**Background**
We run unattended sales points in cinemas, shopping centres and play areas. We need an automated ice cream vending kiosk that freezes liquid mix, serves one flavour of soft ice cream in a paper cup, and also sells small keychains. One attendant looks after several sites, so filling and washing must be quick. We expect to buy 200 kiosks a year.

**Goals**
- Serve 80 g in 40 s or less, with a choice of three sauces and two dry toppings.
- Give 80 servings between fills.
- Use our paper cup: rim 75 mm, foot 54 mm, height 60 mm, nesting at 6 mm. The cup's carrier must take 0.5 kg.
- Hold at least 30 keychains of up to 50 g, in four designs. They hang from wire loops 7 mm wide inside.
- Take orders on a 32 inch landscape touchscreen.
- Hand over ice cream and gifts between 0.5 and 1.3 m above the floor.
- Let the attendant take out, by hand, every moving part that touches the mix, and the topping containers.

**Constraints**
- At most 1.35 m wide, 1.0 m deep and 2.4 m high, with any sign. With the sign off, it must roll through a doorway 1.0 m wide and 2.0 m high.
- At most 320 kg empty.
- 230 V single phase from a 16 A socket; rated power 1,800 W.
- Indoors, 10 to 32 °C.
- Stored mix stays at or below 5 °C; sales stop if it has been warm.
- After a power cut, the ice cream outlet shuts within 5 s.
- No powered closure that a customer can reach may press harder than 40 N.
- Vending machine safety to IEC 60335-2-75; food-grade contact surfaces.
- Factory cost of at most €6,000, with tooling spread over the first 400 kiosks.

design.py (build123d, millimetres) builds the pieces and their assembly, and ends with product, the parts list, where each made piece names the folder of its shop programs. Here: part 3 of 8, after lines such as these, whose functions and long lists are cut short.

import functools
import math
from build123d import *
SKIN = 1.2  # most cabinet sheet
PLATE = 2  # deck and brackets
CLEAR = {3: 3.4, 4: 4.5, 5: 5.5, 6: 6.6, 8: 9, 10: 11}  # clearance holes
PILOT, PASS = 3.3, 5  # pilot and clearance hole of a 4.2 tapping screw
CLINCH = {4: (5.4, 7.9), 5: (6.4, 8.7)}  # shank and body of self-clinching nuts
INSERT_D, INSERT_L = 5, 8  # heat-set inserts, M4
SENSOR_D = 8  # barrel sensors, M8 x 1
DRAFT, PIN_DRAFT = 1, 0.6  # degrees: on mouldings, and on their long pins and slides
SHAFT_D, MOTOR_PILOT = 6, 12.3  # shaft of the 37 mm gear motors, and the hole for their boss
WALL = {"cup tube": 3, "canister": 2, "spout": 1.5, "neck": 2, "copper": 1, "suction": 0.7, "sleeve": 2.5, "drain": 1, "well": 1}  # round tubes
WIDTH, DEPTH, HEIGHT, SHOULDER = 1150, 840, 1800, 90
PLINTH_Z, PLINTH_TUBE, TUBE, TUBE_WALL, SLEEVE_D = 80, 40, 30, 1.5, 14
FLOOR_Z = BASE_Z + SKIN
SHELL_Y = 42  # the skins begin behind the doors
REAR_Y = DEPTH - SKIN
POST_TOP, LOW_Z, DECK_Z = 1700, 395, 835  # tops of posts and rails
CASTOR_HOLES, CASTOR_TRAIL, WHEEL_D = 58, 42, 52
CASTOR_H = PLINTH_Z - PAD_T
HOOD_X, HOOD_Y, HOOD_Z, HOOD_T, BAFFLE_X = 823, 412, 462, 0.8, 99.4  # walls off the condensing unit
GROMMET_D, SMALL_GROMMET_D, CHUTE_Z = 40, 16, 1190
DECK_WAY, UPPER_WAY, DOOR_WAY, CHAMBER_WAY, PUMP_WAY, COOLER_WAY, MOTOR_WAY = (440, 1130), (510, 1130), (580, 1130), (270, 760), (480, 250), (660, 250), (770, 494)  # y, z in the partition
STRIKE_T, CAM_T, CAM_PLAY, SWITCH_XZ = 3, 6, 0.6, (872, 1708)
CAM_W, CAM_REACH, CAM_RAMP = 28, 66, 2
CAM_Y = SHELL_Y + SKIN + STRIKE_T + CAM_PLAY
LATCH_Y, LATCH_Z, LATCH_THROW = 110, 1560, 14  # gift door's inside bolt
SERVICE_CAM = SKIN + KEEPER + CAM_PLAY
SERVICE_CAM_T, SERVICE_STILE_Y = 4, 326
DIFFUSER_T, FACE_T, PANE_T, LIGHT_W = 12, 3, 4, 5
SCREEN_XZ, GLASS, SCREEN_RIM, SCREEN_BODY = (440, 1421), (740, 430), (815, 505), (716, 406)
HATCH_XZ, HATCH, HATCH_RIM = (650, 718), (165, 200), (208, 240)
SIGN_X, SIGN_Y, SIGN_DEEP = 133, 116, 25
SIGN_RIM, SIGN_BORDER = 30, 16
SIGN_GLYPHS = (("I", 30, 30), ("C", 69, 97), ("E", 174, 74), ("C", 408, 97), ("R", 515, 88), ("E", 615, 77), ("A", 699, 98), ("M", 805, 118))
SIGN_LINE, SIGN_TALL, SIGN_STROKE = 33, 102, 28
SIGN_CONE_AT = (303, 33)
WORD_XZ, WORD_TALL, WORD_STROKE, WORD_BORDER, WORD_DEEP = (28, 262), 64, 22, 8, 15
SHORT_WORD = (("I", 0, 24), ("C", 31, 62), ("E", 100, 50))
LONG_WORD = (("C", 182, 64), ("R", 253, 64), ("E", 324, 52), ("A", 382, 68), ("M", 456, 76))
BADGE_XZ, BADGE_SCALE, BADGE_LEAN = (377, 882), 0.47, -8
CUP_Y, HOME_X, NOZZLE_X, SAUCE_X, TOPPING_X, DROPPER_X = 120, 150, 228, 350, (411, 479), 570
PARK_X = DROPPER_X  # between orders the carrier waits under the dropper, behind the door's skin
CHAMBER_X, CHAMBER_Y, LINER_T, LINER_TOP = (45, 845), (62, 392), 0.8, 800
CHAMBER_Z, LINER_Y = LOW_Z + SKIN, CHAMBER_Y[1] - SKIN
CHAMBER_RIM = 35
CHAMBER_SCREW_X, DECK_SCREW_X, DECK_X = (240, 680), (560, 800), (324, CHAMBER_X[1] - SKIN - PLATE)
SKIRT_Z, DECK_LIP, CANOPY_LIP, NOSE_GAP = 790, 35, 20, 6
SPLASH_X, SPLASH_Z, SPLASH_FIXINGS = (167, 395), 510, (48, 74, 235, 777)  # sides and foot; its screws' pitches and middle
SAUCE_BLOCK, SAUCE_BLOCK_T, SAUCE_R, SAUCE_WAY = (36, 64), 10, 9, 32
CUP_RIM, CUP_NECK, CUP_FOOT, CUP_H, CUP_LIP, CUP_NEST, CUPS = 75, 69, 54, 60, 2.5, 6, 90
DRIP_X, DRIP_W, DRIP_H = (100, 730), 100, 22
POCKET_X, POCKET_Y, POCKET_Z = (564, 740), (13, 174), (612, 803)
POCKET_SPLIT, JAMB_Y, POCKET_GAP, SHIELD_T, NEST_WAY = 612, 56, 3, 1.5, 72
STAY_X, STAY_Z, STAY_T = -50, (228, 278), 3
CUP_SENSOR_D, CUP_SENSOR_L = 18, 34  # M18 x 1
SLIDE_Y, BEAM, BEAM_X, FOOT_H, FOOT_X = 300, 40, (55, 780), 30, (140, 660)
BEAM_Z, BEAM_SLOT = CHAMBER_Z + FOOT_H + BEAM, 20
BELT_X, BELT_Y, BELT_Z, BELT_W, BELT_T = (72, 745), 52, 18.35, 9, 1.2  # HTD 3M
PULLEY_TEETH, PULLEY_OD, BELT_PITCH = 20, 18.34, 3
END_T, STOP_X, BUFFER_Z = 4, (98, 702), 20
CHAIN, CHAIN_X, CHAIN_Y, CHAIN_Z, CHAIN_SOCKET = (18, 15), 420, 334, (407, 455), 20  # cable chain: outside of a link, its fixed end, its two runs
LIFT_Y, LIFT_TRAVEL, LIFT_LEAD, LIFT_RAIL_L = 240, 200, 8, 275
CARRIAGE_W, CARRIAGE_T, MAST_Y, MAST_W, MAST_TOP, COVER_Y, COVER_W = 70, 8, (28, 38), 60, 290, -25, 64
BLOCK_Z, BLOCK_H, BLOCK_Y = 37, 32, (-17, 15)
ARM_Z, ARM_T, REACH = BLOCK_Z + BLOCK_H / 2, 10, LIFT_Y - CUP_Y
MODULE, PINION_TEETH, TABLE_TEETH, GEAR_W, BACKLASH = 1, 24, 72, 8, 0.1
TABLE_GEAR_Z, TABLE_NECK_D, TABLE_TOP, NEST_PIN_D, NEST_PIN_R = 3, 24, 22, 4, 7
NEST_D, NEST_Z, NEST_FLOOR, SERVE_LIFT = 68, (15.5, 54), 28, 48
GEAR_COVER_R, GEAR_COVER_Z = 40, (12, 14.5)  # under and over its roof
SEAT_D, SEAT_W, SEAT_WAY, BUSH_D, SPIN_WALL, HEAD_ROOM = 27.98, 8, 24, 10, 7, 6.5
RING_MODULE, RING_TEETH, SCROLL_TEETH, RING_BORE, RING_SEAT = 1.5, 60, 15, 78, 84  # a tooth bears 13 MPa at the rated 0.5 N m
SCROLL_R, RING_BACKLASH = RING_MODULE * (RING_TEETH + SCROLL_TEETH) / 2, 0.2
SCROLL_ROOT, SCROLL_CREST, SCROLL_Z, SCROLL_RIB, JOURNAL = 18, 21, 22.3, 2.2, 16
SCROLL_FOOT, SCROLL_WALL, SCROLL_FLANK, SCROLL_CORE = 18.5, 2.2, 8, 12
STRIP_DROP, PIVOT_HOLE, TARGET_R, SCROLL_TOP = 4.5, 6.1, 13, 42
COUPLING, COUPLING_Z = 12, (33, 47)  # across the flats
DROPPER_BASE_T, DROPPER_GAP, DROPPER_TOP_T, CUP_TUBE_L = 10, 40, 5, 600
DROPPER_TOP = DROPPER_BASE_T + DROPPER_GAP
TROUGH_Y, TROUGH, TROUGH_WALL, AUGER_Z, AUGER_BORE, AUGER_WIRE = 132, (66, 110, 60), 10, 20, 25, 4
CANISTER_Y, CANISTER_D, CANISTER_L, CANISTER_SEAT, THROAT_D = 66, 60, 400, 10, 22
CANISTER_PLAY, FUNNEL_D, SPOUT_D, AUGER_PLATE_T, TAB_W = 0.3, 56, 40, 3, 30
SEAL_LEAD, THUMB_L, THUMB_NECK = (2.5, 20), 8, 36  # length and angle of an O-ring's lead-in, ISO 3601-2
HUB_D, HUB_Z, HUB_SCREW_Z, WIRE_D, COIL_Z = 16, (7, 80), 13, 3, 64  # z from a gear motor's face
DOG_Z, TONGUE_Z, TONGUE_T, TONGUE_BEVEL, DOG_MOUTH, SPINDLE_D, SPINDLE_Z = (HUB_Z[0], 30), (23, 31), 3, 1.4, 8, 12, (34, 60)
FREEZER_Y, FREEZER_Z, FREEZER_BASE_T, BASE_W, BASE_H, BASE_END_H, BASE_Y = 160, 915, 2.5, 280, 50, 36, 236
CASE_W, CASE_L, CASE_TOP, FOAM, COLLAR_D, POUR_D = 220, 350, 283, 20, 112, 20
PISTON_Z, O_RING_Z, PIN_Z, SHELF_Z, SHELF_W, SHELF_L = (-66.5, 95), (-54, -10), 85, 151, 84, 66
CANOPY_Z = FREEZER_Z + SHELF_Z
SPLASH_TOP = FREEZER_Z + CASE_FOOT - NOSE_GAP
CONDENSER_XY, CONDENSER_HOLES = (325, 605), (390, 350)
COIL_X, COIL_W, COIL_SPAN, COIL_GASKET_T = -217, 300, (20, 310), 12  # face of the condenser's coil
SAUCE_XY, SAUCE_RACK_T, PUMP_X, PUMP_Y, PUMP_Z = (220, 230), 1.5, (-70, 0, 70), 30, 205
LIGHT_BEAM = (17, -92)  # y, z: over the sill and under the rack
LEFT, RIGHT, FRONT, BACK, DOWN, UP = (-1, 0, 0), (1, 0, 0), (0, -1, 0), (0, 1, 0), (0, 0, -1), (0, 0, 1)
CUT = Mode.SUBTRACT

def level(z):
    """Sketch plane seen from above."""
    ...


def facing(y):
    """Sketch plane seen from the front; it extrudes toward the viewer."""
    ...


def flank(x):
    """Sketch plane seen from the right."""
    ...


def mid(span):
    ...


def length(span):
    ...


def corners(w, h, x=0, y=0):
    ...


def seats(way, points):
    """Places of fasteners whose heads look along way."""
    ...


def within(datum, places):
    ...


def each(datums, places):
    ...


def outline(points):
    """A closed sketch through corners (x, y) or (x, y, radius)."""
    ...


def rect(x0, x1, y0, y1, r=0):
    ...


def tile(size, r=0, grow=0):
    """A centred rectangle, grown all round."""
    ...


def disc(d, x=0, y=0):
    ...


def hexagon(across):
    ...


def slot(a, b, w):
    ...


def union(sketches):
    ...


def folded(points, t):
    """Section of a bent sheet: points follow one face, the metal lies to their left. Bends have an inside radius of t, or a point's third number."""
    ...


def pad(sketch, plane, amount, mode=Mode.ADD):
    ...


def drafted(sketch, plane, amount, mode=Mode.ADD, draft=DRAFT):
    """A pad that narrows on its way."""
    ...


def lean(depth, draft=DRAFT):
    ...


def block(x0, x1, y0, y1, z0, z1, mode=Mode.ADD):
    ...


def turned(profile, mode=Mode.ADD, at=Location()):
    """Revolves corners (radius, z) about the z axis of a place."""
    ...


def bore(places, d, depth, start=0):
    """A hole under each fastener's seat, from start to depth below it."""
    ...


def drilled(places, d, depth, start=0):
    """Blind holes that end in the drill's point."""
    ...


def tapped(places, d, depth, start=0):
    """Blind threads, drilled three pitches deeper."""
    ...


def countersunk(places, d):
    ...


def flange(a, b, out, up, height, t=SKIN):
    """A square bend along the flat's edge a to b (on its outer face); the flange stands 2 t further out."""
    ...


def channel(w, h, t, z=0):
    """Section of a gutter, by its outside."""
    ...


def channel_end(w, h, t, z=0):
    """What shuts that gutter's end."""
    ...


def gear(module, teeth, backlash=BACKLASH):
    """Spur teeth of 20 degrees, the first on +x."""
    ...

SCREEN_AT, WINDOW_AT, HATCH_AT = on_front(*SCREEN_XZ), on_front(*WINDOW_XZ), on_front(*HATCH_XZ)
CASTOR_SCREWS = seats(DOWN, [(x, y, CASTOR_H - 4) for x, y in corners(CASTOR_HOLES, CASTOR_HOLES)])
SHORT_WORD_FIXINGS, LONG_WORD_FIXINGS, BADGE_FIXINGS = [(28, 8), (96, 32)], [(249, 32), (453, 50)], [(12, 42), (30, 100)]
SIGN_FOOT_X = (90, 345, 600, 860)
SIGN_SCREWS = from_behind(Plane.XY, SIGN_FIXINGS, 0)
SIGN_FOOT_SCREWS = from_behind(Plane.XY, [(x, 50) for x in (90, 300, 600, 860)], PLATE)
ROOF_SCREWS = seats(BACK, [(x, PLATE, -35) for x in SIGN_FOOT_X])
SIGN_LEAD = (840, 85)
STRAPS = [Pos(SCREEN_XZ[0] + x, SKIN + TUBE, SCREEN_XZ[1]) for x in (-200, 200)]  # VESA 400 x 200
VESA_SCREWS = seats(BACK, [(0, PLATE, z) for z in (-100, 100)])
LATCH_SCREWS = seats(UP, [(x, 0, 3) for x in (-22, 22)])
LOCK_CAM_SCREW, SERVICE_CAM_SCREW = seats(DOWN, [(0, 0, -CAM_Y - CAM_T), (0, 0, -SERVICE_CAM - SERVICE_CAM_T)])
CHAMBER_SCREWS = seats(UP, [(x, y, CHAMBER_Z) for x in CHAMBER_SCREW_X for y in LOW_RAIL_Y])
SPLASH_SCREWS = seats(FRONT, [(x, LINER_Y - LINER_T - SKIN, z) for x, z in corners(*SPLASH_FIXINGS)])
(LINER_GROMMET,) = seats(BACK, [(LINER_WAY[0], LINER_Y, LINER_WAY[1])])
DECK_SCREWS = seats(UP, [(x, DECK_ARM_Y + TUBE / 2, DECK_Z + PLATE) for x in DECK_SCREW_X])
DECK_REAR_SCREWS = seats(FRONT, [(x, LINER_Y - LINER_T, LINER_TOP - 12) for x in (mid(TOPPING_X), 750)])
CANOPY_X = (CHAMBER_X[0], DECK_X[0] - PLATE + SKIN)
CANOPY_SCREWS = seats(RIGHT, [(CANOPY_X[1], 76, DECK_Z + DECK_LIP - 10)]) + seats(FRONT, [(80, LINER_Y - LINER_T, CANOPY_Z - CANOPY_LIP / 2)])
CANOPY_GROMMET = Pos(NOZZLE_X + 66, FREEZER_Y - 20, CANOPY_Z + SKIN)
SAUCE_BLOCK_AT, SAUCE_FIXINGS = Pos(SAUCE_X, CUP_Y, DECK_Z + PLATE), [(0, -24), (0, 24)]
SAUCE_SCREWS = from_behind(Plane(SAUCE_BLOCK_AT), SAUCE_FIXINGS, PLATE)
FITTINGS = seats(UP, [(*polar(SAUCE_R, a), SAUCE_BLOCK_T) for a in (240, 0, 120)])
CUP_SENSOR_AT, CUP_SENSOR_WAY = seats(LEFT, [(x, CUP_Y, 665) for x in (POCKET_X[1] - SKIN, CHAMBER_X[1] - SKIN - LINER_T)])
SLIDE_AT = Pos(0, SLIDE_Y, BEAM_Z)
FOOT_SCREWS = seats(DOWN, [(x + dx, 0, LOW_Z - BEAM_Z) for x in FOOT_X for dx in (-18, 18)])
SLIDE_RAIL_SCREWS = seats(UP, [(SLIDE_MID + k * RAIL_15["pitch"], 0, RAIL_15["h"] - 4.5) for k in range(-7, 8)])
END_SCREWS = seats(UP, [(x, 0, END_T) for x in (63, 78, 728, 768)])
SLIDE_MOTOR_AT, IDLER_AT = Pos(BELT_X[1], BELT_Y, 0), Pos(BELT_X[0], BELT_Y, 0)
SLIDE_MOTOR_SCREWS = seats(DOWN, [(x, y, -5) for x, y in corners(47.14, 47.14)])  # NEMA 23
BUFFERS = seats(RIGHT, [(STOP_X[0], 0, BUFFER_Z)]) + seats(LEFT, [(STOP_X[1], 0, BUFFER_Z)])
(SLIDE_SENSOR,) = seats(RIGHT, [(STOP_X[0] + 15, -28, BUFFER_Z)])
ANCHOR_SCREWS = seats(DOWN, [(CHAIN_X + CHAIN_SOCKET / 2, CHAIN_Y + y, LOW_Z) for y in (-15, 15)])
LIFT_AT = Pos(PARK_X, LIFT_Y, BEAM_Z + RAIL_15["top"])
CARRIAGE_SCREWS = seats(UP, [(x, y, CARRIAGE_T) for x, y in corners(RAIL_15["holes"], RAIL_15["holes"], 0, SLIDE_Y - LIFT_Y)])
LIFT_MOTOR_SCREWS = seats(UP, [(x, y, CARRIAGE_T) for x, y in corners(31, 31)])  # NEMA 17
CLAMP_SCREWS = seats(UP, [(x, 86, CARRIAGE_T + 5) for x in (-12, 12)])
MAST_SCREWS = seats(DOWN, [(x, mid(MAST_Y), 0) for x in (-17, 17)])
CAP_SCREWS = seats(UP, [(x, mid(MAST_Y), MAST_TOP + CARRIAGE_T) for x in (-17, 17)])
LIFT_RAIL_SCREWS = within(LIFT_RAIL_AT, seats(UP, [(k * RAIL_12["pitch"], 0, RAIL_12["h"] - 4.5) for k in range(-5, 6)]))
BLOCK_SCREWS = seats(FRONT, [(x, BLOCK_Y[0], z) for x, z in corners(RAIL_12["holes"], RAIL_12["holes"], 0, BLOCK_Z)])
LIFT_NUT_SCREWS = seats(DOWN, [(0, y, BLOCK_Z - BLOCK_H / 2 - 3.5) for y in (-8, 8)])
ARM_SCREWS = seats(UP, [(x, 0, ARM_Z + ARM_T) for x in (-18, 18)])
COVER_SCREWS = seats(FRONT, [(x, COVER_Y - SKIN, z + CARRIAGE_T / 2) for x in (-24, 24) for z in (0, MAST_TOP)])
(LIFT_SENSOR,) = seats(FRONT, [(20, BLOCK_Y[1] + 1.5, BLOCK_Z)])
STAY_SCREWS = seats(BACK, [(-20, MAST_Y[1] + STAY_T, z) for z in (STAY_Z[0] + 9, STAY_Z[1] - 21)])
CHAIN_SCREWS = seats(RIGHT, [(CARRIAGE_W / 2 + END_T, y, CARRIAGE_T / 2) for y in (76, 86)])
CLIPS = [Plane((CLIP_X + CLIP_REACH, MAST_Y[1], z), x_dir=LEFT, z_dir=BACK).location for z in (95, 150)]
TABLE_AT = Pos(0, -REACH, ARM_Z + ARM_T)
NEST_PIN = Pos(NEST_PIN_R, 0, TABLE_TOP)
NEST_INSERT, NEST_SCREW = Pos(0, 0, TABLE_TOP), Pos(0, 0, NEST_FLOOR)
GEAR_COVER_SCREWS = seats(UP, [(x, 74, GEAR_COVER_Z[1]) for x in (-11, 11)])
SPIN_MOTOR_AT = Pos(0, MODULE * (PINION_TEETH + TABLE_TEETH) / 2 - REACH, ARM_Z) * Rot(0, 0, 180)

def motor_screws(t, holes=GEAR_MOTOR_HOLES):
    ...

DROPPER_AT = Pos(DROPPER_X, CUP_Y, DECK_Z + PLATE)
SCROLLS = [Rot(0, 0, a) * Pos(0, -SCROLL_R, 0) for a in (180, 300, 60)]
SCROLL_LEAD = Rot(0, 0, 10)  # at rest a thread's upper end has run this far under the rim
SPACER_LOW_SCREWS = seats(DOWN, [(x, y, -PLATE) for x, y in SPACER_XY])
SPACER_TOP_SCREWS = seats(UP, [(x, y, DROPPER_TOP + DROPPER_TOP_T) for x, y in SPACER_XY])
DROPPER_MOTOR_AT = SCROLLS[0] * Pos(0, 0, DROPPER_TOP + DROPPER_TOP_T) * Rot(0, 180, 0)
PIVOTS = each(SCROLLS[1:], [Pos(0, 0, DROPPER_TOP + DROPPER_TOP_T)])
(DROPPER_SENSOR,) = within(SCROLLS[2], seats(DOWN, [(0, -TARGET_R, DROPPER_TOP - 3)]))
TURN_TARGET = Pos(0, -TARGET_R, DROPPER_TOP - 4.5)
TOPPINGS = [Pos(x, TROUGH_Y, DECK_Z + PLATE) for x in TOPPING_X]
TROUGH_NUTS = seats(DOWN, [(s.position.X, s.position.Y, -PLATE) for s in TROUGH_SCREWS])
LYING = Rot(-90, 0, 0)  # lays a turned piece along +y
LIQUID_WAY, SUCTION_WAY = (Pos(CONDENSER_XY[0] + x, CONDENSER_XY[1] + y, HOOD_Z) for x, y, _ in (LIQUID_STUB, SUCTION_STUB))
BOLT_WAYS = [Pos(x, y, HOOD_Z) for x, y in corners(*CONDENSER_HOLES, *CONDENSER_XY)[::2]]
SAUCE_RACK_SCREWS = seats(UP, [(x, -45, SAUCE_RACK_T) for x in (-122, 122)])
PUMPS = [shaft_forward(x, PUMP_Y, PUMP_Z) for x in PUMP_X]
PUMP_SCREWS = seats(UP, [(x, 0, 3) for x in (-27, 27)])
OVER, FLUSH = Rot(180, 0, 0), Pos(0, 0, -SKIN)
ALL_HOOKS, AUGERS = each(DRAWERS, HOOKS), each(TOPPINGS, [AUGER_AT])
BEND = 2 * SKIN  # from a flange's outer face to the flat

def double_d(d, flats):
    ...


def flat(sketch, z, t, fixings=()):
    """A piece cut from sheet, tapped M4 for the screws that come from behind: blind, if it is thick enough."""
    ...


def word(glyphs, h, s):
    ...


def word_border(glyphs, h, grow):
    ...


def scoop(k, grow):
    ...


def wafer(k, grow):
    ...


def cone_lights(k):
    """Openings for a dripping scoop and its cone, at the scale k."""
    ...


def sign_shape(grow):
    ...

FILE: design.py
def make_sign_face():
    lights = within(Pos(0, SIGN_LINE), word(SIGN_GLYPHS, SIGN_TALL, SIGN_STROKE)) + within(Pos(*SIGN_CONE_AT), cone_lights(1))
    return flat(sign_shape(SIGN_BORDER) - lights, SKIN + SIGN_DEEP + FACE_T, PLATE)


def make_sign_foot():
    with BuildPart() as foot:
        pad(folded([(62, 0), (0, 0), (0, -55)], PLATE), flank(SIGN_FOOT_X[0] - 30), SIGN_FOOT_X[-1] - SIGN_FOOT_X[0] + 60)
        bore(SIGN_FOOT_SCREWS + ROOF_SCREWS, PASS, PLATE)
        for x0, x1 in zip(SIGN_FOOT_X, SIGN_FOOT_X[1:]):  # lightening slots
            pad(slot((x0 + 50, -31), (x1 - 50, -31), 28), facing(0), -PLATE, CUT)
        bore(SIGN_SCREWS, 10, 0, -PLATE)  # room for the case's screw heads
    return foot.part


def make_sign_lamp():
    return flat(rect(40, SIGN_LEAD[0] + 10, 80, 90) + rect(345, 355, 85, 280), SKIN, 3)


def make_short_block():
    return flat(word_border(SHORT_WORD, WORD_TALL, WORD_BORDER), 0, WORD_DEEP, SHORT_WORD_FIXINGS)


def make_short_block_face():
    return flat(word_border(SHORT_WORD, WORD_TALL, WORD_BORDER) - word(SHORT_WORD, WORD_TALL, WORD_STROKE), WORD_DEEP, PLATE)


def make_long_block():
    return flat(word_border(LONG_WORD, WORD_TALL, WORD_BORDER), 0, WORD_DEEP, LONG_WORD_FIXINGS)


def make_long_block_face():
    return flat(word_border(LONG_WORD, WORD_TALL, WORD_BORDER) - word(LONG_WORD, WORD_TALL, WORD_STROKE), WORD_DEEP, PLATE)


def badge_shape():
    return scoop(BADGE_SCALE, WORD_BORDER) + wafer(BADGE_SCALE, WORD_BORDER)


def make_badge_block():
    return flat(badge_shape(), 0, WORD_DEEP, BADGE_FIXINGS)


def make_badge_face():
    return flat(badge_shape() - cone_lights(BADGE_SCALE), WORD_DEEP, PLATE)


# ======================================================================== Bought cabinet fittings
def make_touchscreen():
    with BuildPart() as screen:
        pad(tile(GLASS, 8), level(0), DIFFUSER_T + 1)
        pad(tile((698, 393)), level(DIFFUSER_T - 2), 3, CUT)
        pad(tile(SCREEN_BODY, 4), level(0), -SKIN - TUBE)
        pad(tile((240, 160), 5), level(-SKIN - TUBE), -22)  # computer
        bore([SCREEN_AT.location.inverse() * strap * s for strap in STRAPS for s in VESA_SCREWS], 6, 12)
    return screen.part


def make_display():
    """The touchscreen's active area, 698 x 393."""
    return flat(tile((698, 393)), DIFFUSER_T - 2, 3)


def make_lock_housing():
    with BuildPart() as housing:
        pad(rect(-16, 16, -47, 37, 3), level(0), 8)
        pad(outline([(15, 8), (37, 8), (33, 17), (15, 17)]), flank(-13), 26)  # keyhole cover
        pad(double_d(24, 21), level(0), -SHELL_Y - 1)
        pad(disc(12.1), level(8), -60, CUT)
    return housing.part


def make_lock_handle():
    with BuildPart() as handle:
        pad(outline([(-13, -45, 3), (13, -45, 3), (13, 13, 12), (-13, 13, 12)]), level(8.1), 9)
        chamfer(handle.edges().group_by(Axis.Z)[-1], 1.5)
        pad(disc(16) - disc(14), level(16), 2, CUT)  # key cylinder
        pad(tile((2, 8)), level(12), 6, CUT)
        pad(disc(12), level(8.1), -CAM_Y - 8.1)
        pad(tile((8, 8)), level(-CAM_Y), 0.3 - CAM_T)
        bore([LOCK_CAM_SCREW], 5, 10)
    return handle.part


def cam_shape():
    return rect(-CAM_W / 2, CAM_REACH, -CAM_W / 2, CAM_W / 2, 10)


def make_lock_cam():
    """Its bevelled edge draws the door onto the seals."""
    with BuildPart() as cam:
        pad(cam_shape(), level(-CAM_Y), -CAM_T)
        chamfer(cam.edges().group_by(Axis.Z)[-1], CAM_RAMP)
        pad(tile((8.2, 8.2)), level(-CAM_Y), -CAM_T, CUT)
    return cam.part


def barrel_nut(d, across):
    return flat(hexagon(across) - disc(d), -SKIN - 3, 3)


def make_service_lock():
    with BuildPart() as barrel:
        pad(double_d(19, 16), level(0), -16)
        turned([(0, 0), (11.5, 0), (11.5, 1.5), (10.5, 2.5), (0, 2.5)])
        pad(disc(13.1), level(3), -20, CUT)
    return barrel.part


def make_service_plug():
    with BuildPart() as plug:
        pad(disc(13), level(2.5), -2.5 - SERVICE_CAM)
        pad(tile((7, 7)), level(-SERVICE_CAM), 0.2 - SERVICE_CAM_T)
        pad(tile((2, 7.5)), level(2.5), -10, CUT)
        bore([SERVICE_CAM_SCREW], 5, 9)
    return plug.part


def make_service_cam():
    return flat(rect(-10, 35, -10, 10, 6) - tile((7.1, 7.1)), -SERVICE_CAM - SERVICE_CAM_T, SERVICE_CAM_T)

def make_service_keys():
    """One key stands in the lock; the spare hangs from it on a ring."""
    with BuildPart() as keys:
        block(-1, 1, -3.75, 3.75, -7.5, 14)
        pad(rect(-11, 11, 12, 38, 8), flank(-2.5), 5)
        pad(disc(26, 17, 35) - disc(23, 17, 35), flank(-0.75), 1.5)
        pad(rect(27, 53, 24, 46, 8), flank(-2.5), 5)
        block(-1, 1, 52, 70, 31, 39)
    return keys.part


def make_latch_body():
    with BuildPart() as body:
        pad(tile((60, 22), 6), level(0), 3)
        pad(disc(18), level(0), 30)
        pad(disc(8.1), level(0), 30, CUT)
        pad(disc(13), level(4), LATCH_THROW + 3, CUT)
        bore(LATCH_SCREWS, PASS, 3)
    return body.part


def make_latch_bolt():
    with BuildPart() as bolt:
        turned([(0, -22), (3, -22), (4, -21), (4, 4), (6, 4), (6, 7), (4, 7), (4, 30.5), (12, 36), (12, 46, 3), (0, 46)])
    return bolt.part


def make_castor_plate():
    with BuildPart() as plate:
        pad(tile((73, 73), 7), level(CASTOR_H), -4)
        turned([(0, 68), (10, 68), (10, 65), (16, 65), (16, 62), (0, 62)])  # king pin
        bore(CASTOR_SCREWS, CLEAR[6], 4)
    return plate.part


def make_castor_body():
    with BuildPart() as body:
        pad(disc(56), level(60), 7.9)
        pad(outline([(-38, 12, 3), (25, 12), (CASTOR_TRAIL + 14, 12, 13), (CASTOR_TRAIL + 14, 36, 14), (26, 64, 6), (-38, 64, 12)]), facing(27), 54)
        pad(outline([(-38, -27, 24), (15, -27, 30), (35, -19), (70, -19), (70, 19), (35, 19), (15, 27, 30), (-38, 27, 24)]) + disc(56), level(0), 70, Mode.INTERSECT)
        pad(disc(WHEEL_D + 6, CASTOR_TRAIL, WHEEL_D / 2), facing(13), 26, CUT)
        pad(disc(8, CASTOR_TRAIL, WHEEL_D / 2), facing(21), 42)  # axle
        pad(rect(-30, 6, 34, 56, 3), facing(30), 60, CUT)  # windows for the thumb wheel
        pad(disc(44, -12, 0), level(34), 22, CUT)
        pad(disc(12, -12, 0), level(12), 22, CUT)
        turned([(0, 70), (10.1, 70), (10.1, 65.1), (16.1, 65.1), (16.1, 61.9), (0, 61.9)], CUT)
    return body.part


def make_castor_foot():
    """Thumb wheel, spindle and pad as one, wound up; on site the pad is wound down 15 mm and carries the kiosk."""
    with BuildPart() as foot:
        turned([(0, 5), (21, 5), (21, 11), (6, 11), (6, 34), (21, 34), (21, 52), (0, 52)])
        with Locations((0, 0, 44)), PolarLocations(22, 12):
            Cylinder(3, 20, mode=CUT)
    return foot.part


def make_castor_wheel():
    with BuildPart() as wheel:
        turned([(4.05, -12.5), (WHEEL_D / 2, -12.5, 4), (WHEEL_D / 2, 12.5, 4), (4.05, 12.5)])
    return wheel.part


# ======================================================================== Serving chamber
def make_chamber_floor():
    """With its ends welded in and its screws bedded in sealant it is a tub of 8.8 l, which holds the hopper's fill."""
    with BuildPart() as floor:
        pad(Pos(mid(CHAMBER_Y), 0) * channel(length(CHAMBER_Y), CHAMBER_RIM, SKIN, LOW_Z), flank(CHAMBER_X[0]), length(CHAMBER_X))
        bore(CHAMBER_SCREWS + ANCHOR_SCREWS, PASS, SKIN)
        bore(within(SLIDE_AT, FOOT_SCREWS), CLEAR[6], SKIN)
    return floor.part


def make_chamber_end():
    return flat(channel_end(length(CHAMBER_Y), CHAMBER_RIM, SKIN), 0, SKIN)


def make_liner():
    """Rises to the canopy left of the freezer's belly, passes under the belly, and ends below the deck's arms."""
    x0, x1 = CHAMBER_X[0] + SKIN, CHAMBER_X[1] - SKIN
    with BuildPart() as liner:
        pad(folded([(x1, 70), (x1, LINER_Y), (x0, LINER_Y), (x0, 70)], LINER_T), level(LOW_Z + 4), CANOPY_Z - SKIN - LOW_Z - 4)
        pad(Pos(NOZZLE_X, FREEZER_Z) * case_section(NOSE_GAP), facing(LINER_Y), LINER_T, CUT)
        block(NOZZLE_X, WIDTH, 0, DEPTH, SPLASH_TOP, HEIGHT, CUT)
        block(DECK_X[0], WIDTH, 0, DEPTH, LINER_TOP, HEIGHT, CUT)
        bore(SPLASH_SCREWS + DECK_REAR_SCREWS + CANOPY_SCREWS[1:], PASS, 5)
        bore([LINER_GROMMET], GROMMET_D, 5)
        bore([CUP_SENSOR_WAY], SMALL_GROMMET_D, 5)
    return liner.part


def make_splash_plate():
    with BuildPart() as plate:
        pad(rect(*SPLASH_X, SPLASH_Z, SPLASH_TOP, 4), facing(LINER_Y - LINER_T), SKIN)
        bore(SPLASH_SCREWS, PASS, SKIN)
    return plate.part


def make_head_canopy():
    """Roofs the chamber above the dispensing head, level with the draw bracket; its long flange comes down to the deck."""
    left, right, top = CANOPY_X[0] + BEND, CANOPY_X[1] - BEND, CANOPY_Z + SKIN
    front, face, rear, case = CHAMBER_Y[0], FREEZER_Y - 4, LINER_Y - SKIN, NOZZLE_X - CASE_W / 2 - 2
    plan = outline([(left, front), (right, front), (right, face), (case, face, 1), (case, rear), (left, rear)])
    with BuildPart() as canopy:
        pad(plan - Pos(NOZZLE_X, FREEZER_Y) * tile((SHELF_W, 2 * SHELF_L), 1, 1), level(CANOPY_Z), SKIN)
        flange((left, front, top), (left, rear - SKIN, top), LEFT, DOWN, CANOPY_LIP)
        flange((left + SKIN, rear, top), (case, rear, top), BACK, DOWN, CANOPY_LIP)
        flange((right, front, top), (right, face, top), RIGHT, DOWN, top - DECK_Z - DECK_LIP + CANOPY_LIP)
        bore(CANOPY_SCREWS[:1], PASS, SKIN)
        bore(CANOPY_SCREWS[1:], PILOT, 5)
        bore([CANOPY_GROMMET], SMALL_GROMMET_D, SKIN)
    return canopy.part


def make_sauce_block():
    """Holds the three sauce nipples over a hole in the deck; their ends stand out below it as drip edges."""
    with BuildPart() as holder:
        add(flat(tile(SAUCE_BLOCK, 6), 0, SAUCE_BLOCK_T, SAUCE_FIXINGS))
        bore(FITTINGS, 6, SAUCE_BLOCK_T)
    return holder.part


def make_deck():
    rear, top = LINER_Y + PLATE, DECK_Z + PLATE
    with BuildPart() as deck:
        pad(folded([(rear, LINER_TOP - 24), (rear, top), (CHAMBER_Y[0], top), (CHAMBER_Y[0], top - 16)], PLATE), flank(DECK_X[0]), length(DECK_X))
        for x, z, out, up, height in ((DECK_X[0], DECK_Z, LEFT, UP, DECK_LIP), (DECK_X[1], top, RIGHT, DOWN, top - SKIRT_Z)):
            flange((x, CHAMBER_Y[0] + 3 * PLATE, z), (x, LINER_Y - 2 * PLATE, z), out, up, height, PLATE)
        for x in DECK_SCREW_X:  # the rear flange straddles the arms
            block(x - TUBE / 2 - 1, x + TUBE / 2 + 1, LINER_Y - 2 * PLATE, rear, 0, top, CUT)
        bore(CANOPY_SCREWS[:1], PILOT, 5)
        bore([SAUCE_BLOCK_AT], SAUCE_WAY, PLATE)
        bore(SAUCE_SCREWS, CLEAR[4], PLATE)
        bore(seats(UP, [(x, CUP_Y, top) for x in TOPPING_X]), SPOUT_D, PLATE)
        bore([DROPPER_AT], 80, PLATE)
        bore(DECK_SCREWS, PASS, PLATE)
        bore(each(TOPPINGS, TROUGH_NUTS), CLINCH[5][0], PLATE)
        for x, y, _ in (at.position for at in AUGERS):  # slots for the auger plates' tabs, and ways for a key to the dogs' screws
            pad(disc(6, x, y - HUB_SCREW_Z), level(DECK_Z), PLATE, CUT)
            pad(Pos(x, y - AUGER_PLATE_T / 2) * tile((TAB_W, AUGER_PLATE_T), grow=0.1), level(DECK_Z), PLATE, CUT)
        bore(DECK_REAR_SCREWS, PILOT, 5)
        bore(within(DROPPER_AT, SPACER_LOW_SCREWS), CLEAR[4], PLATE)
    return deck.part


def beam_notch():
    y, z = LIGHT_BEAM[0], HATCH_XZ[1] + LIGHT_BEAM[1]
    return slot((0, z), (y, z), SENSOR_D)


def make_pocket_wall():
    """Right side and back of the pocket; it hangs from the deck."""
    x, y = POCKET_X[1], POCKET_Y[1]
    with BuildPart() as wall:
        pad(folded([(x, POCKET_Y[0]), (x, y), (POCKET_SPLIT, y)], SKIN), level(POCKET_Z[0]), DECK_Z - POCKET_Z[0])
        block(x - SKIN, x, 0, CHAMBER_Y[0] + 8, POCKET_Z[1], DECK_Z, CUT)
        pad(beam_notch(), flank(x), -SKIN, CUT)
        bore([CUP_SENSOR_AT], CUP_SENSOR_D + 0.2, SKIN)
    return wall.part


def pocket_plan(left, front):
    x, y = POCKET_X[1] - SKIN, POCKET_Y[1] - SKIN
    return outline([(left, front), (x, front), (x, y, 2), (POCKET_SPLIT, y), (POCKET_SPLIT, JAMB_Y, 2), (left, JAMB_Y)])


def make_pocket_floor():
    """The cup's nest runs into its slot, over the drive; its flange is the hatch's left jamb."""
    x, z = POCKET_X[0] + BEND, POCKET_Z[0]
    with BuildPart() as floor:
        pad(pocket_plan(x, POCKET_Y[0]) - slot((x, CUP_Y), (HATCH_XZ[0], CUP_Y), NEST_WAY), level(z), SKIN)
        flange((x, POCKET_Y[0], z), (x, JAMB_Y, z), LEFT, UP, length(POCKET_Z))
        pad(beam_notch(), flank(POCKET_X[0]), SKIN, CUT)
    return floor.part


def make_pocket_roof():
    x, y, z = POCKET_X[0] + SKIN, POCKET_Y[0] + BEND, POCKET_Z[1] - SKIN
    with BuildPart() as roof:
        pad(pocket_plan(x, y), level(z), SKIN)
        flange((x, y, z), (POCKET_X[1] - SKIN, y, z), FRONT, UP, 12)
    return roof.part


def make_cup_shield():
    """Rides beside the cup; at the hatch it shuts the pocket against the chamber."""
    x, bend = POCKET_X[0] - HATCH_XZ[0] + PARK_X, 2 * SHIELD_T
    y0, y1, z0, z1 = JAMB_Y + POCKET_GAP, POCKET_Y[1] - bend, POCKET_Z[0] + bend, POCKET_Z[1] - bend
    deep = POCKET_SPLIT - POCKET_GAP - POCKET_X[0]
    with BuildPart() as shield:
        block(x, x + SHIELD_T, y0, y1, z0, z1)
        for z, out in ((z0, DOWN), (z1, UP)):
            flange((x, y0, z), (x, y1 - SHIELD_T, z), out, RIGHT, deep, SHIELD_T)
        flange((x, y1, z0 + SHIELD_T), (x, y1, z1 - SHIELD_T), BACK, RIGHT, deep, SHIELD_T)
    return shield.part


def make_shield_stay():
    front, rear = POCKET_Y[1] - LIFT_Y, MAST_Y[1]
    with BuildPart() as stay:
        pad(folded([(STAY_X - 30, front), (STAY_X, front), (STAY_X, rear), (-10, rear)], STAY_T), level(STAY_Z[0]), length(STAY_Z))
        bore(STAY_SCREWS, CLEAR[4], STAY_T)
    return stay.part


def make_drip_tray():
    with BuildPart() as tray:
        pad(channel(DRIP_W, DRIP_H, SKIN), flank(-length(DRIP_X) / 2), length(DRIP_X))
    return tray.part


def make_drip_tray_end():
    return flat(channel_end(DRIP_W, DRIP_H, SKIN), 0, SKIN)


def make_drip_grate():
    with BuildPart() as grate:
        pad(folded([(46, SKIN), (46, 20), (-46, 20), (-46, SKIN)], SKIN), flank(4 - length(DRIP_X) / 2), length(DRIP_X) - 8)
        with BuildSketch(level(20)):
            with GridLocations(14, 1, 43, 1):
                SlotOverall(70, 7, rotation=90)
        extrude(amount=-SKIN, mode=CUT)
    return grate.part


def make_hood():
    """Front and top of the condensing unit's room: air comes in by the grille and leaves by the rear louvres, and none of it reaches the food."""
    with BuildPart() as hood:
        pad(folded([(REAR_Y, HOOD_Z), (HOOD_Y, HOOD_Z), (HOOD_Y, FLOOR_Z)], HOOD_T), flank(SKIN), HOOD_X - SKIN)
        block(0, SKIN + TUBE + 1, HOOD_Y, HOOD_Y + HOOD_T, LOW_Z - TUBE - 1, LOW_Z + 1, CUT)  # side rail
        block(0, SKIN + TUBE + 1, REAR_Y - TUBE - 1, REAR_Y, HOOD_Z - HOOD_T, HOOD_Z, CUT)  # post
        bore([SUCTION_WAY], GROMMET_D, HOOD_T)
        bore([LIQUID_WAY, *BOLT_WAYS], SMALL_GROMMET_D, HOOD_T)
    return hood.part


def hood_section():
    y, z = HOOD_Y + HOOD_T, HOOD_Z - HOOD_T
    return outline([(y, FLOOR_Z), (REAR_Y, FLOOR_Z), (REAR_Y, z), (y, z, 2)])


def coil_face(grow):
    return Pos(CONDENSER_XY[1], FLOOR_Z + mid(COIL_SPAN)) * tile((COIL_W, length(COIL_SPAN)), grow=grow)


def make_hood_end():
    return flat(hood_section() - disc(SMALL_GROMMET_D, *COOLER_WAY), -HOOD_T, HOOD_T)


def make_hood_baffle():
    """Parts the fan's intake from its exhaust."""
    return flat(hood_section() - coil_face(-7), -HOOD_T, HOOD_T)


def make_coil_gasket():  # squeezed to 8.6 by the coil's frame
    return flat(coil_face(8) - coil_face(-7) - Pos(CONDENSER_XY[1], FLOOR_Z) * tile((2 * COIL_W, 2 * COIL_SPAN[0])), 0, COIL_GASKET_T)


def make_sauce_rack():
    with BuildPart() as rack:
        pad(folded([(-116, 40), (-116, 0), (PUMP_Y + SAUCE_RACK_T, 0), (PUMP_Y + SAUCE_RACK_T, PUMP_Z + 30)], SAUCE_RACK_T), flank(-135), 270)
        bore(SAUCE_RACK_SCREWS, PASS, SAUCE_RACK_T)
        bore(PUMPS, 30, SAUCE_RACK_T)
        bore(each(PUMPS, PUMP_SCREWS), PILOT, 8)
    return rack.part


# ======================================================================== Cup slide
def beam_section():
    """Extrusion of a linear module: a wide slot in its front and its back, a hollow core, and a hollow along each corner."""
    tee = [(20, -BEAM_SLOT / 2), (18, -BEAM_SLOT / 2), (18, -12), (9, -12), (9, 12), (18, 12), (18, BEAM_SLOT / 2), (20, BEAM_SLOT / 2)]
    half = [(19, -20), (20, -19), *tee, (20, 19), (19, 20)]
    hollows = [[(i * y, j * z) for y, z in ((8, 14), (18, 14), (18, 18), (8, 18))] for i, j in corners(2, 2)]
    return half + [(-y, -z) for y, z in half], [[(-6, -11), (6, -11), (6, 11), (-6, 11)], *hollows]


def make_slot_cover():
    """Keeps drips out of the beam's front slot; its two legs snap behind the lips."""
    y, z = -BEAM / 2, BEAM_SLOT / 2
    half = [(y - 1, z + 1), (y, z + 1), (y, z), (y + 2, z), (y + 2, z + 0.5), (y + 4, z - 0.4), (y + 4, z - 1), (y, z - 1)]
    with BuildPart() as cover:
        pad(Pos(0, y) * outline(half + [(a, -b) for a, b in half[::-1]]), flank(BEAM_X[0]), length(BEAM_X))
    return cover.part


def make_slide_beam():
    outer, hollows = beam_section()
    with BuildPart() as beam:
        pad(Pos(0, -BEAM / 2) * (outline(outer) - [outline(h) for h in hollows]), flank(BEAM_X[0]), length(BEAM_X))
        bore(SLIDE_RAIL_SCREWS, 3, 20)
        bore(END_SCREWS, 5, 20)
        bore(FOOT_SCREWS, 6, 45)
    return beam.part


def make_slide_foot():
    with BuildPart() as foot:
        pad(tile((60, BEAM)), level(0), FOOT_H)
        bore(seats(DOWN, [(s.position.X - FOOT_X[0], 0, 0) for s in FOOT_SCREWS[:2]]), CLEAR[6], FOOT_H)
    return foot.part


def make_idler_plate():
    edge = STOP_X[0] - 2 * END_T
    with BuildPart() as plate:
        block(BEAM_X[0], edge, -42, BELT_Y + 14, 0, END_T)
        flange((edge, -42, 0), (edge, BEAM / 2, 0), RIGHT, UP, 32, END_T)
        pad(slot((BELT_X[0] - 5, BELT_Y), (BELT_X[0] + 5, BELT_Y), CLEAR[5]), level(0), END_T, CUT)  # belt tension
        bore(END_SCREWS[:2], CLEAR[5], END_T)
        bore(BUFFERS[:1], 4, END_T)
        bore([SLIDE_SENSOR], SENSOR_D, 20)
    return plate.part


def make_slide_motor_plate():
    edge = STOP_X[1] + 2 * END_T
    with BuildPart() as plate:
        block(edge, BEAM_X[1], -BEAM / 2, BELT_Y + 32, 0, END_T)
        flange((edge, -BEAM / 2, 0), (edge, BEAM / 2, 0), LEFT, UP, 32, END_T)
        bore([SLIDE_MOTOR_AT], 38.3, 0, -END_T)
        bore(within(SLIDE_MOTOR_AT, SLIDE_MOTOR_SCREWS), 4, 10)
        bore(END_SCREWS[2:], CLEAR[5], END_T)
        bore(BUFFERS[1:], 4, END_T)
    return plate.part


IDLER_POST = [(2.75, END_T), (7, END_T), (7, 11.9), (3.98, 11.9), (3.98, 24.4), (3.58, 24.8), (2.75, 24.8)]


def make_idler_post():
    with BuildPart() as post:
        turned(IDLER_POST)
    return post.part


def make_carriage_plate():
    with BuildPart() as plate:
        pad(rect(-CARRIAGE_W / 2, CARRIAGE_W / 2, COVER_Y, 94, 3), level(0), CARRIAGE_T)
        pad(disc(22.2), level(0), CARRIAGE_T, CUT)
        bore(CARRIAGE_SCREWS + LIFT_MOTOR_SCREWS, CLEAR[3], CARRIAGE_T)
        bore(MAST_SCREWS, CLEAR[5], CARRIAGE_T)
        bore(CLAMP_SCREWS, 4, 15)
        tapped(COVER_SCREWS[::2] + CHAIN_SCREWS, 3, 12)
    return plate.part


def make_belt_clamp():
    """The belt's two ends lie in its toothed slit."""
    y = SLIDE_Y - LIFT_Y + BELT_Y - PULLEY_OD / 2
    with BuildPart() as clamp:
        pad(rect(-20, 20, 80, y + 6, 2), level(CARRIAGE_T), 5)
        pad(rect(-20, 20, 94.3, y + 6, 2), level(-3), CARRIAGE_T + 3)
        teeth = [rect(k * BELT_PITCH - 1, k * BELT_PITCH + 1, y - 0.5, y + 1.2) for k in range(-6, 7)]
        pad(rect(-21, 21, y - BELT_T, y) + teeth, level(-3), 10.5, CUT)
        bore(CLAMP_SCREWS, CLEAR[4], 5)
    return clamp.part


def make_chain_anchor():
    """The cable chain's fixed end link clips into it."""
    with BuildPart() as anchor:
        pad(rect(CHAIN_X, CHAIN_X + CHAIN_SOCKET, CHAIN_Y - 21, CHAIN_Y + 21, 3), level(CHAMBER_Z), 2 * (CHAIN_Z[0] - CHAMBER_Z))
        pad(Pos(CHAIN_Y, CHAIN_Z[0]) * tile(CHAIN, 1), flank(CHAIN_X), CHAIN_SOCKET, CUT)
        bore(ANCHOR_SCREWS, PILOT, 16)
    return anchor.part


def make_chain_hanger():
    """Takes the cable chain's moving end, under the carriage."""
    x, y, z = CARRIAGE_W / 2, CHAIN_Y - LIFT_Y, CHAIN_Z[1] - LIFT_AT.position.Z
    with BuildPart() as hanger:
        pad(outline([(71, CARRIAGE_T, 2), (71, 0, 2), (y - 11, -10), (y - 11, z), (y + 5, z), (y + 5, CARRIAGE_T, 2)]), flank(x), END_T)
        pad(Pos(y, z) * tile(CHAIN, 1, 2.5), flank(x + END_T), -CHAIN_SOCKET)
        pad(Pos(y, z) * tile(CHAIN, 1), flank(x + END_T), -CHAIN_SOCKET, CUT)
        bore(CHAIN_SCREWS, CLEAR[3], END_T)
    return hanger.part


# ======================================================================== Cup lift and turntable
def make_mast():
    with BuildPart() as mast:
        block(-MAST_W / 2, MAST_W / 2, *MAST_Y, CARRIAGE_T, MAST_TOP)
        bore(LIFT_RAIL_SCREWS, 3, 20)
        bore([LIFT_SENSOR], SENSOR_D, 30)
        bore(CLIPS, 3, 20)
        bore(STAY_SCREWS, 4, 20)
        tapped(MAST_SCREWS + CAP_SCREWS, 5, 22)
    return mast.part


def make_lift_cap():
    with BuildPart() as cap:
        pad(rect(-COVER_W / 2, COVER_W / 2, COVER_Y, MAST_Y[1] + 4, 3), level(MAST_TOP), CARRIAGE_T)
        pad(disc(BUSH_D), level(MAST_TOP), CARRIAGE_T, CUT)
        bore(CAP_SCREWS, CLEAR[5], CARRIAGE_T)
        tapped(COVER_SCREWS[1::2], 3, 9)
    return cap.part


def make_lift_cover():
    with BuildPart() as cover:
        pad(rect(-COVER_W / 2, COVER_W / 2, -3, MAST_TOP + CARRIAGE_T + 3, 3), facing(COVER_Y), SKIN)
        bore(COVER_SCREWS, CLEAR[3], SKIN)
    return cover.part


def make_lift_block():
    with BuildPart() as lift:
        block(-25, 25, *BLOCK_Y, ARM_Z - BLOCK_H, ARM_Z)
        pad(disc(10.4), level(ARM_Z), -BLOCK_H, CUT)
        bore(BLOCK_SCREWS, CLEAR[3], length(BLOCK_Y))
        tapped(LIFT_NUT_SCREWS, 3, 11)
        tapped(ARM_SCREWS, 4, 22)
    return lift.part


def arm_outline():
    tip = -REACH - 24
    return outline([(-44, 14, 5), (-44, -38, 8), (-24, -58, 20), (-24, tip, 24), (24, tip, 24), (24, -58, 20), (44, -38, 8), (44, 14, 5)])


ARM_SLOT = ((-COVER_W / 2 - 1, COVER_Y - 0.5), (COVER_W / 2 + 1, COVER_Y - 0.5), 8)


def make_cup_arm():
    with BuildPart() as arm:
        pad(arm_outline() - slot(*ARM_SLOT) - disc(10), level(ARM_Z), ARM_T)
        bore([TABLE_AT], SEAT_D, SEAT_W)  # seat of a 6001 bearing, 28 N7
        bore([TABLE_AT], SEAT_WAY, ARM_T)
        with Locations(TABLE_AT):
            Cone(SEAT_D / 2, SEAT_D / 2 + 0.4, 0.4, align=(Align.CENTER, Align.CENTER, Align.MAX), mode=CUT)
        bore([SPIN_MOTOR_AT], MOTOR_PILOT, 0, -ARM_T)
        bore(within(SPIN_MOTOR_AT, motor_screws(SPIN_WALL)), CLEAR[3], SPIN_WALL)
        bore(within(SPIN_MOTOR_AT, motor_screws(SPIN_WALL)), HEAD_ROOM, 0, SPIN_WALL - ARM_T)
        bore(ARM_SCREWS, CLEAR[4], ARM_T)
        bore(within(TABLE_AT, GEAR_COVER_SCREWS), 3, 30)
    return arm.part


TABLE_TIP = MODULE * (TABLE_TEETH / 2 + 1)
TABLE_UNDER = [(5.5, -7.8), (6, -7.3), (6, 0), (8.5, 0), (8.5, TABLE_GEAR_Z), (TABLE_TIP, TABLE_GEAR_Z)]
TABLE_OVER = [(TABLE_TIP, TABLE_GEAR_Z + GEAR_W), (TABLE_NECK_D / 2 - 0.1, TABLE_GEAR_Z + GEAR_W), (TABLE_NECK_D / 2 - 0.1, TABLE_TOP - 1), (TABLE_NECK_D / 2 - 1, TABLE_TOP)]
TABLE_THREAD = 20


def make_turntable():
    with BuildPart() as table:
        turned([(0, TABLE_UNDER[0][1]), *TABLE_UNDER, *TABLE_OVER, (0, TABLE_TOP)])
        pad(disc(2 * TABLE_TIP + 4) - disc(69), level(TABLE_GEAR_Z), GEAR_W, CUT)
        pad(gear(MODULE, TABLE_TEETH), level(TABLE_GEAR_Z), GEAR_W)
        tapped(seats(DOWN, [(0, 0, TABLE_UNDER[0][1])]), 5, TABLE_THREAD)
        drilled([NEST_PIN], NEST_PIN_D - 0.1, 7)
        drilled([NEST_INSERT], INSERT_D, INSERT_L + 0.5)
    return table.part


NEST_SOCKET = [(32.5, NEST_Z[1]), (30.3, NEST_Z[1] - 3), (CUP_FOOT / 2 + 0.5, NEST_FLOOR)]
NEST_SEAT = [(TABLE_NECK_D / 2 + 0.5, NEST_Z[0]), (TABLE_NECK_D / 2, NEST_Z[0] + 0.5), (TABLE_NECK_D / 2, TABLE_TOP)]


def make_cup_nest():
    """A pin of the turntable drives it, and a screw under the cup holds it down; the operator's key frees it for washing."""
    with BuildPart() as nest:
        turned([(0, TABLE_TOP), *NEST_SEAT[::-1], *((NEST_D / 2, z) for z in NEST_Z), *NEST_SOCKET, (0, NEST_FLOOR)])
        drilled([NEST_PIN * OVER], NEST_PIN_D + 0.2, 3.2)
        countersunk([NEST_SCREW], 4)
    return nest.part


def gear_cover_outline():
    r = GEAR_COVER_R
    return outline([(-r, -r, r), (r, -r, r), (r, 12, r), (17, 80, 5), (-17, 80, 5), (-r, 12, r)])


GEAR_ROOMS = [(2 * TABLE_TIP + 2, 0, 0), (MODULE * PINION_TEETH + 10, 0, MODULE * (PINION_TEETH + TABLE_TEETH) / 2)]


def make_gear_cover():
    """Keeps drips and sprinkles from the gears, the bearing and the motor."""
    with BuildPart() as cover:
        pad(gear_cover_outline() - disc(TABLE_NECK_D + 1), level(0), GEAR_COVER_Z[1])
        pad(union([disc(*room) for room in GEAR_ROOMS]), level(0), GEAR_COVER_Z[0], CUT)
        bore(GEAR_COVER_SCREWS, CLEAR[3], GEAR_COVER_Z[1])
    return cover.part


def d_bore():
    """Slips on a gear motor's flatted shaft."""
    d = SHAFT_D + 0.1
    return disc(d) - rect(-d, d, d / 2 - 0.5, d)


def make_pinion():
    with BuildPart() as pinion:
        pad(gear(MODULE, PINION_TEETH) - d_bore(), level(0), GEAR_W)
    return pinion.part


# ======================================================================== Cup dropper
def dropper_outline():
    half = [(74, -56, 20), (74, -22, 12), (54, -4, 12), (54, 88, 20)]
    return outline(half + [(-x, y, r) for x, y, r in half[::-1]])


def make_dropper_base():
    with BuildPart() as base:
        pad(dropper_outline() - disc(RING_SEAT + 0.5), level(0), DROPPER_BASE_T)
        bore(SCROLLS, JOURNAL, 0, -DROPPER_BASE_T)
        bore(SPACER_LOW_SCREWS, CLEAR[4], 15)
    return base.part

def make_dropper_top():
    with BuildPart() as top:
        pad(dropper_outline() - disc(RING_SEAT + 0.2), level(DROPPER_TOP), DROPPER_TOP_T)
        bore(SPACER_TOP_SCREWS, CLEAR[4], DROPPER_TOP_T)
        bore([DROPPER_MOTOR_AT], MOTOR_PILOT, 0, -DROPPER_TOP_T)
        bore(within(DROPPER_MOTOR_AT, motor_screws(DROPPER_TOP_T)), CLEAR[3], DROPPER_TOP_T)
        bore([DROPPER_SENSOR], SENSOR_D, 20)
        bore(PIVOTS, PIVOT_HOLE, DROPPER_TOP_T)
    return top.part


RING_TIP = RING_MODULE * (RING_TEETH / 2 + 1)
RING_HUB = [(RING_SEAT / 2 - 0.8, 1), (RING_SEAT / 2, 1.8), (RING_SEAT / 2, DROPPER_BASE_T)]


def make_dropper_ring():
    with BuildPart() as wheel:
        turned([(0, 1), *RING_HUB, (0, DROPPER_BASE_T)])
        pad(gear(RING_MODULE, RING_TEETH, RING_BACKLASH), level(DROPPER_BASE_T), GEAR_W)
        pad(disc(RING_BORE), level(0), 20, CUT)
    return wheel.part


def scroll_rib(low, high, short=0):
    """Section of a scroll's thread; its flanks slope, so that the mould's halves leave them."""
    root, crest = SCROLL_ROOT - 0.5 - short, SCROLL_CREST - short
    a, b = (lean(r - SCROLL_ROOT, SCROLL_FLANK) for r in (root, crest))
    return (Plane.XZ * outline([(root, low + a), (crest, low + b), (crest, high - b), (root, high - a)])).face()


def scroll(hub_r, hub_top):
    """A moulded drum on a pinion. Its thread carries the rims, on the +y side; each turn lets one cup fall, and a wedge prises the next 3 mm off the stack."""
    journal, floor, inner = JOURNAL / 2 - 0.15, SCROLL_FOOT + SCROLL_WALL, SCROLL_ROOT - SCROLL_WALL
    turned([(0, 1), (journal - 0.6, 1), (journal - 0.1, 1.5), (journal, DROPPER_BASE_T + 1),
            (journal, SCROLL_FOOT), (SCROLL_ROOT, SCROLL_FOOT), (SCROLL_ROOT, SCROLL_TOP), (inner + lean(SCROLL_TOP - floor), SCROLL_TOP), (inner, floor, 1),
            (hub_r + lean(hub_top - floor), floor, 1), (hub_r, hub_top), (0, hub_top)])
    pad(SCROLL_LEAD * Rot(0, 0, 90 - 180 / SCROLL_TEETH) * gear(RING_MODULE, SCROLL_TEETH, RING_BACKLASH), level(DROPPER_BASE_T), SCROLL_FOOT - DROPPER_BASE_T)
    turned([(0, 0), (SCROLL_CORE / 2 + lean(SCROLL_FOOT), 0), (SCROLL_CORE / 2, SCROLL_FOOT, 1), (0, SCROLL_FOOT)], CUT)
    half_turn = Solid.sweep(scroll_rib(0, SCROLL_RIB), Edge.make_helix(CUP_NEST, CUP_NEST / 2, SCROLL_ROOT), is_frenet=True)
    halves = [Pos(0, 0, SCROLL_Z + k * CUP_NEST / 2) * Rot(0, 0, 90 + 180 * k) for k in range(2)]
    add([at * half_turn for at in halves])
    shares = [k / 6 for k in range(7)]
    loft([halves[1] * Pos(0, 0, s * CUP_NEST / 4) * Rot(0, 0, 90 * s) * scroll_rib(0.2 - STRIP_DROP * (1 - s), SCROLL_RIB - 0.2, 0.2) for s in shares])


def make_driving_screw():
    """The motor's hexagon coupling bears 3 MPa in its socket at the rated 0.5 N m."""
    with BuildPart() as screw:
        scroll(9.2, COUPLING_Z[1])
        drafted(SCROLL_LEAD * hexagon(COUPLING + 0.4), level(COUPLING_Z[1]), SCROLL_FOOT + SCROLL_WALL - COUPLING_Z[1], CUT, PIN_DRAFT)
        chamfer(screw.faces().sort_by(Axis.Z)[-1].inner_wires()[0].edges(), 0.8)
    return screw.part


def make_dropper_screw():
    with BuildPart() as screw:
        top, floor = DROPPER_TOP - 1.5, SCROLL_FOOT + SCROLL_WALL
        scroll(5.2, top)
        drafted(disc(6.4), level(top), floor - top, CUT, PIN_DRAFT)  # runs on a pivot pin
        drafted(SCROLL_LEAD * disc(9.6, 0, -TARGET_R), level(floor - 1), SCROLL_TOP - floor + 1, draft=PIN_DRAFT)
        drafted(SCROLL_LEAD * disc(5.2, 0, -TARGET_R), level(SCROLL_TOP), floor - SCROLL_TOP, CUT, PIN_DRAFT)
        bore([SCROLL_LEAD * TURN_TARGET], 5.9, 10)  # 0.1 tight on the steel pin that the turn sensor sees
    return screw.part


def round_tube(d, wall, z0, z1):
    with BuildPart() as tube:
        pad(disc(d) - disc(d - 2 * wall), level(z0), z1 - z0)
    return tube.part


def make_cup_tube():
    return round_tube(RING_SEAT, WALL["cup tube"], 0, CUP_TUBE_L)


TUBE_CAP_R = RING_SEAT / 2 - WALL["cup tube"] - 0.5
TUBE_CAP = [(TUBE_CAP_R - 0.8, -8), (TUBE_CAP_R, -7.2), (TUBE_CAP_R, 0), (RING_SEAT / 2 + 2, 0), (RING_SEAT / 2 + 2, 4)]


def make_tube_cap():
    """Keeps dust and insects out of the cups."""
    return ring([(0, TUBE_CAP[0][1]), *TUBE_CAP, (0, TUBE_CAP[-1][1])])


# ======================================================================== Topping units
TROUGH_AXIS, FUNNEL_AXIS = Pos(0, 0, AUGER_Z) * LYING, Pos(0, CANISTER_Y, 0)
TROUGH_END, TROUGH_SEAT, SOCKET_R = TROUGH[1] - TROUGH_WALL, TROUGH[2] - CANISTER_SEAT, (CANISTER_D + CANISTER_PLAY) / 2
TROUGH_ROOM = [(0, 0), (AUGER_BORE / 2 + lean(TROUGH_END, PIN_DRAFT), 0), (AUGER_BORE / 2, TROUGH_END, 2), (SPINDLE_D / 2 + lean(*SEAL_LEAD), TROUGH_END),
               (SPINDLE_D / 2, TROUGH_END + SEAL_LEAD[0], 2), (SPINDLE_D / 2, TROUGH[1] - SEAL_LEAD[0]), (0, TROUGH[1] - SEAL_LEAD[0])]
TROUGH_BACK = [*TROUGH_ROOM[:-3:-1], (SPINDLE_D / 2 + lean(*SEAL_LEAD), TROUGH[1]), (0, TROUGH[1])]
FUNNEL = [(0, AUGER_Z), (THROAT_D / 2, AUGER_Z), (FUNNEL_D / 2, TROUGH_SEAT), (SOCKET_R, TROUGH_SEAT), (SOCKET_R + lean(CANISTER_SEAT), TROUGH[2] - 0.5), (SOCKET_R + 0.7, TROUGH[2]), (0, TROUGH[2])]


def ridged(w, a, b):
    """Section of a wall between a and b, which its mould's halves leave toward both sides; a is flat."""
    edge = b - math.copysign(lean(w / 2, PIN_DRAFT), b - a)
    return outline([(-w / 2, a), (w / 2, a), (w / 2, edge), (0, b), (-w / 2, edge)])
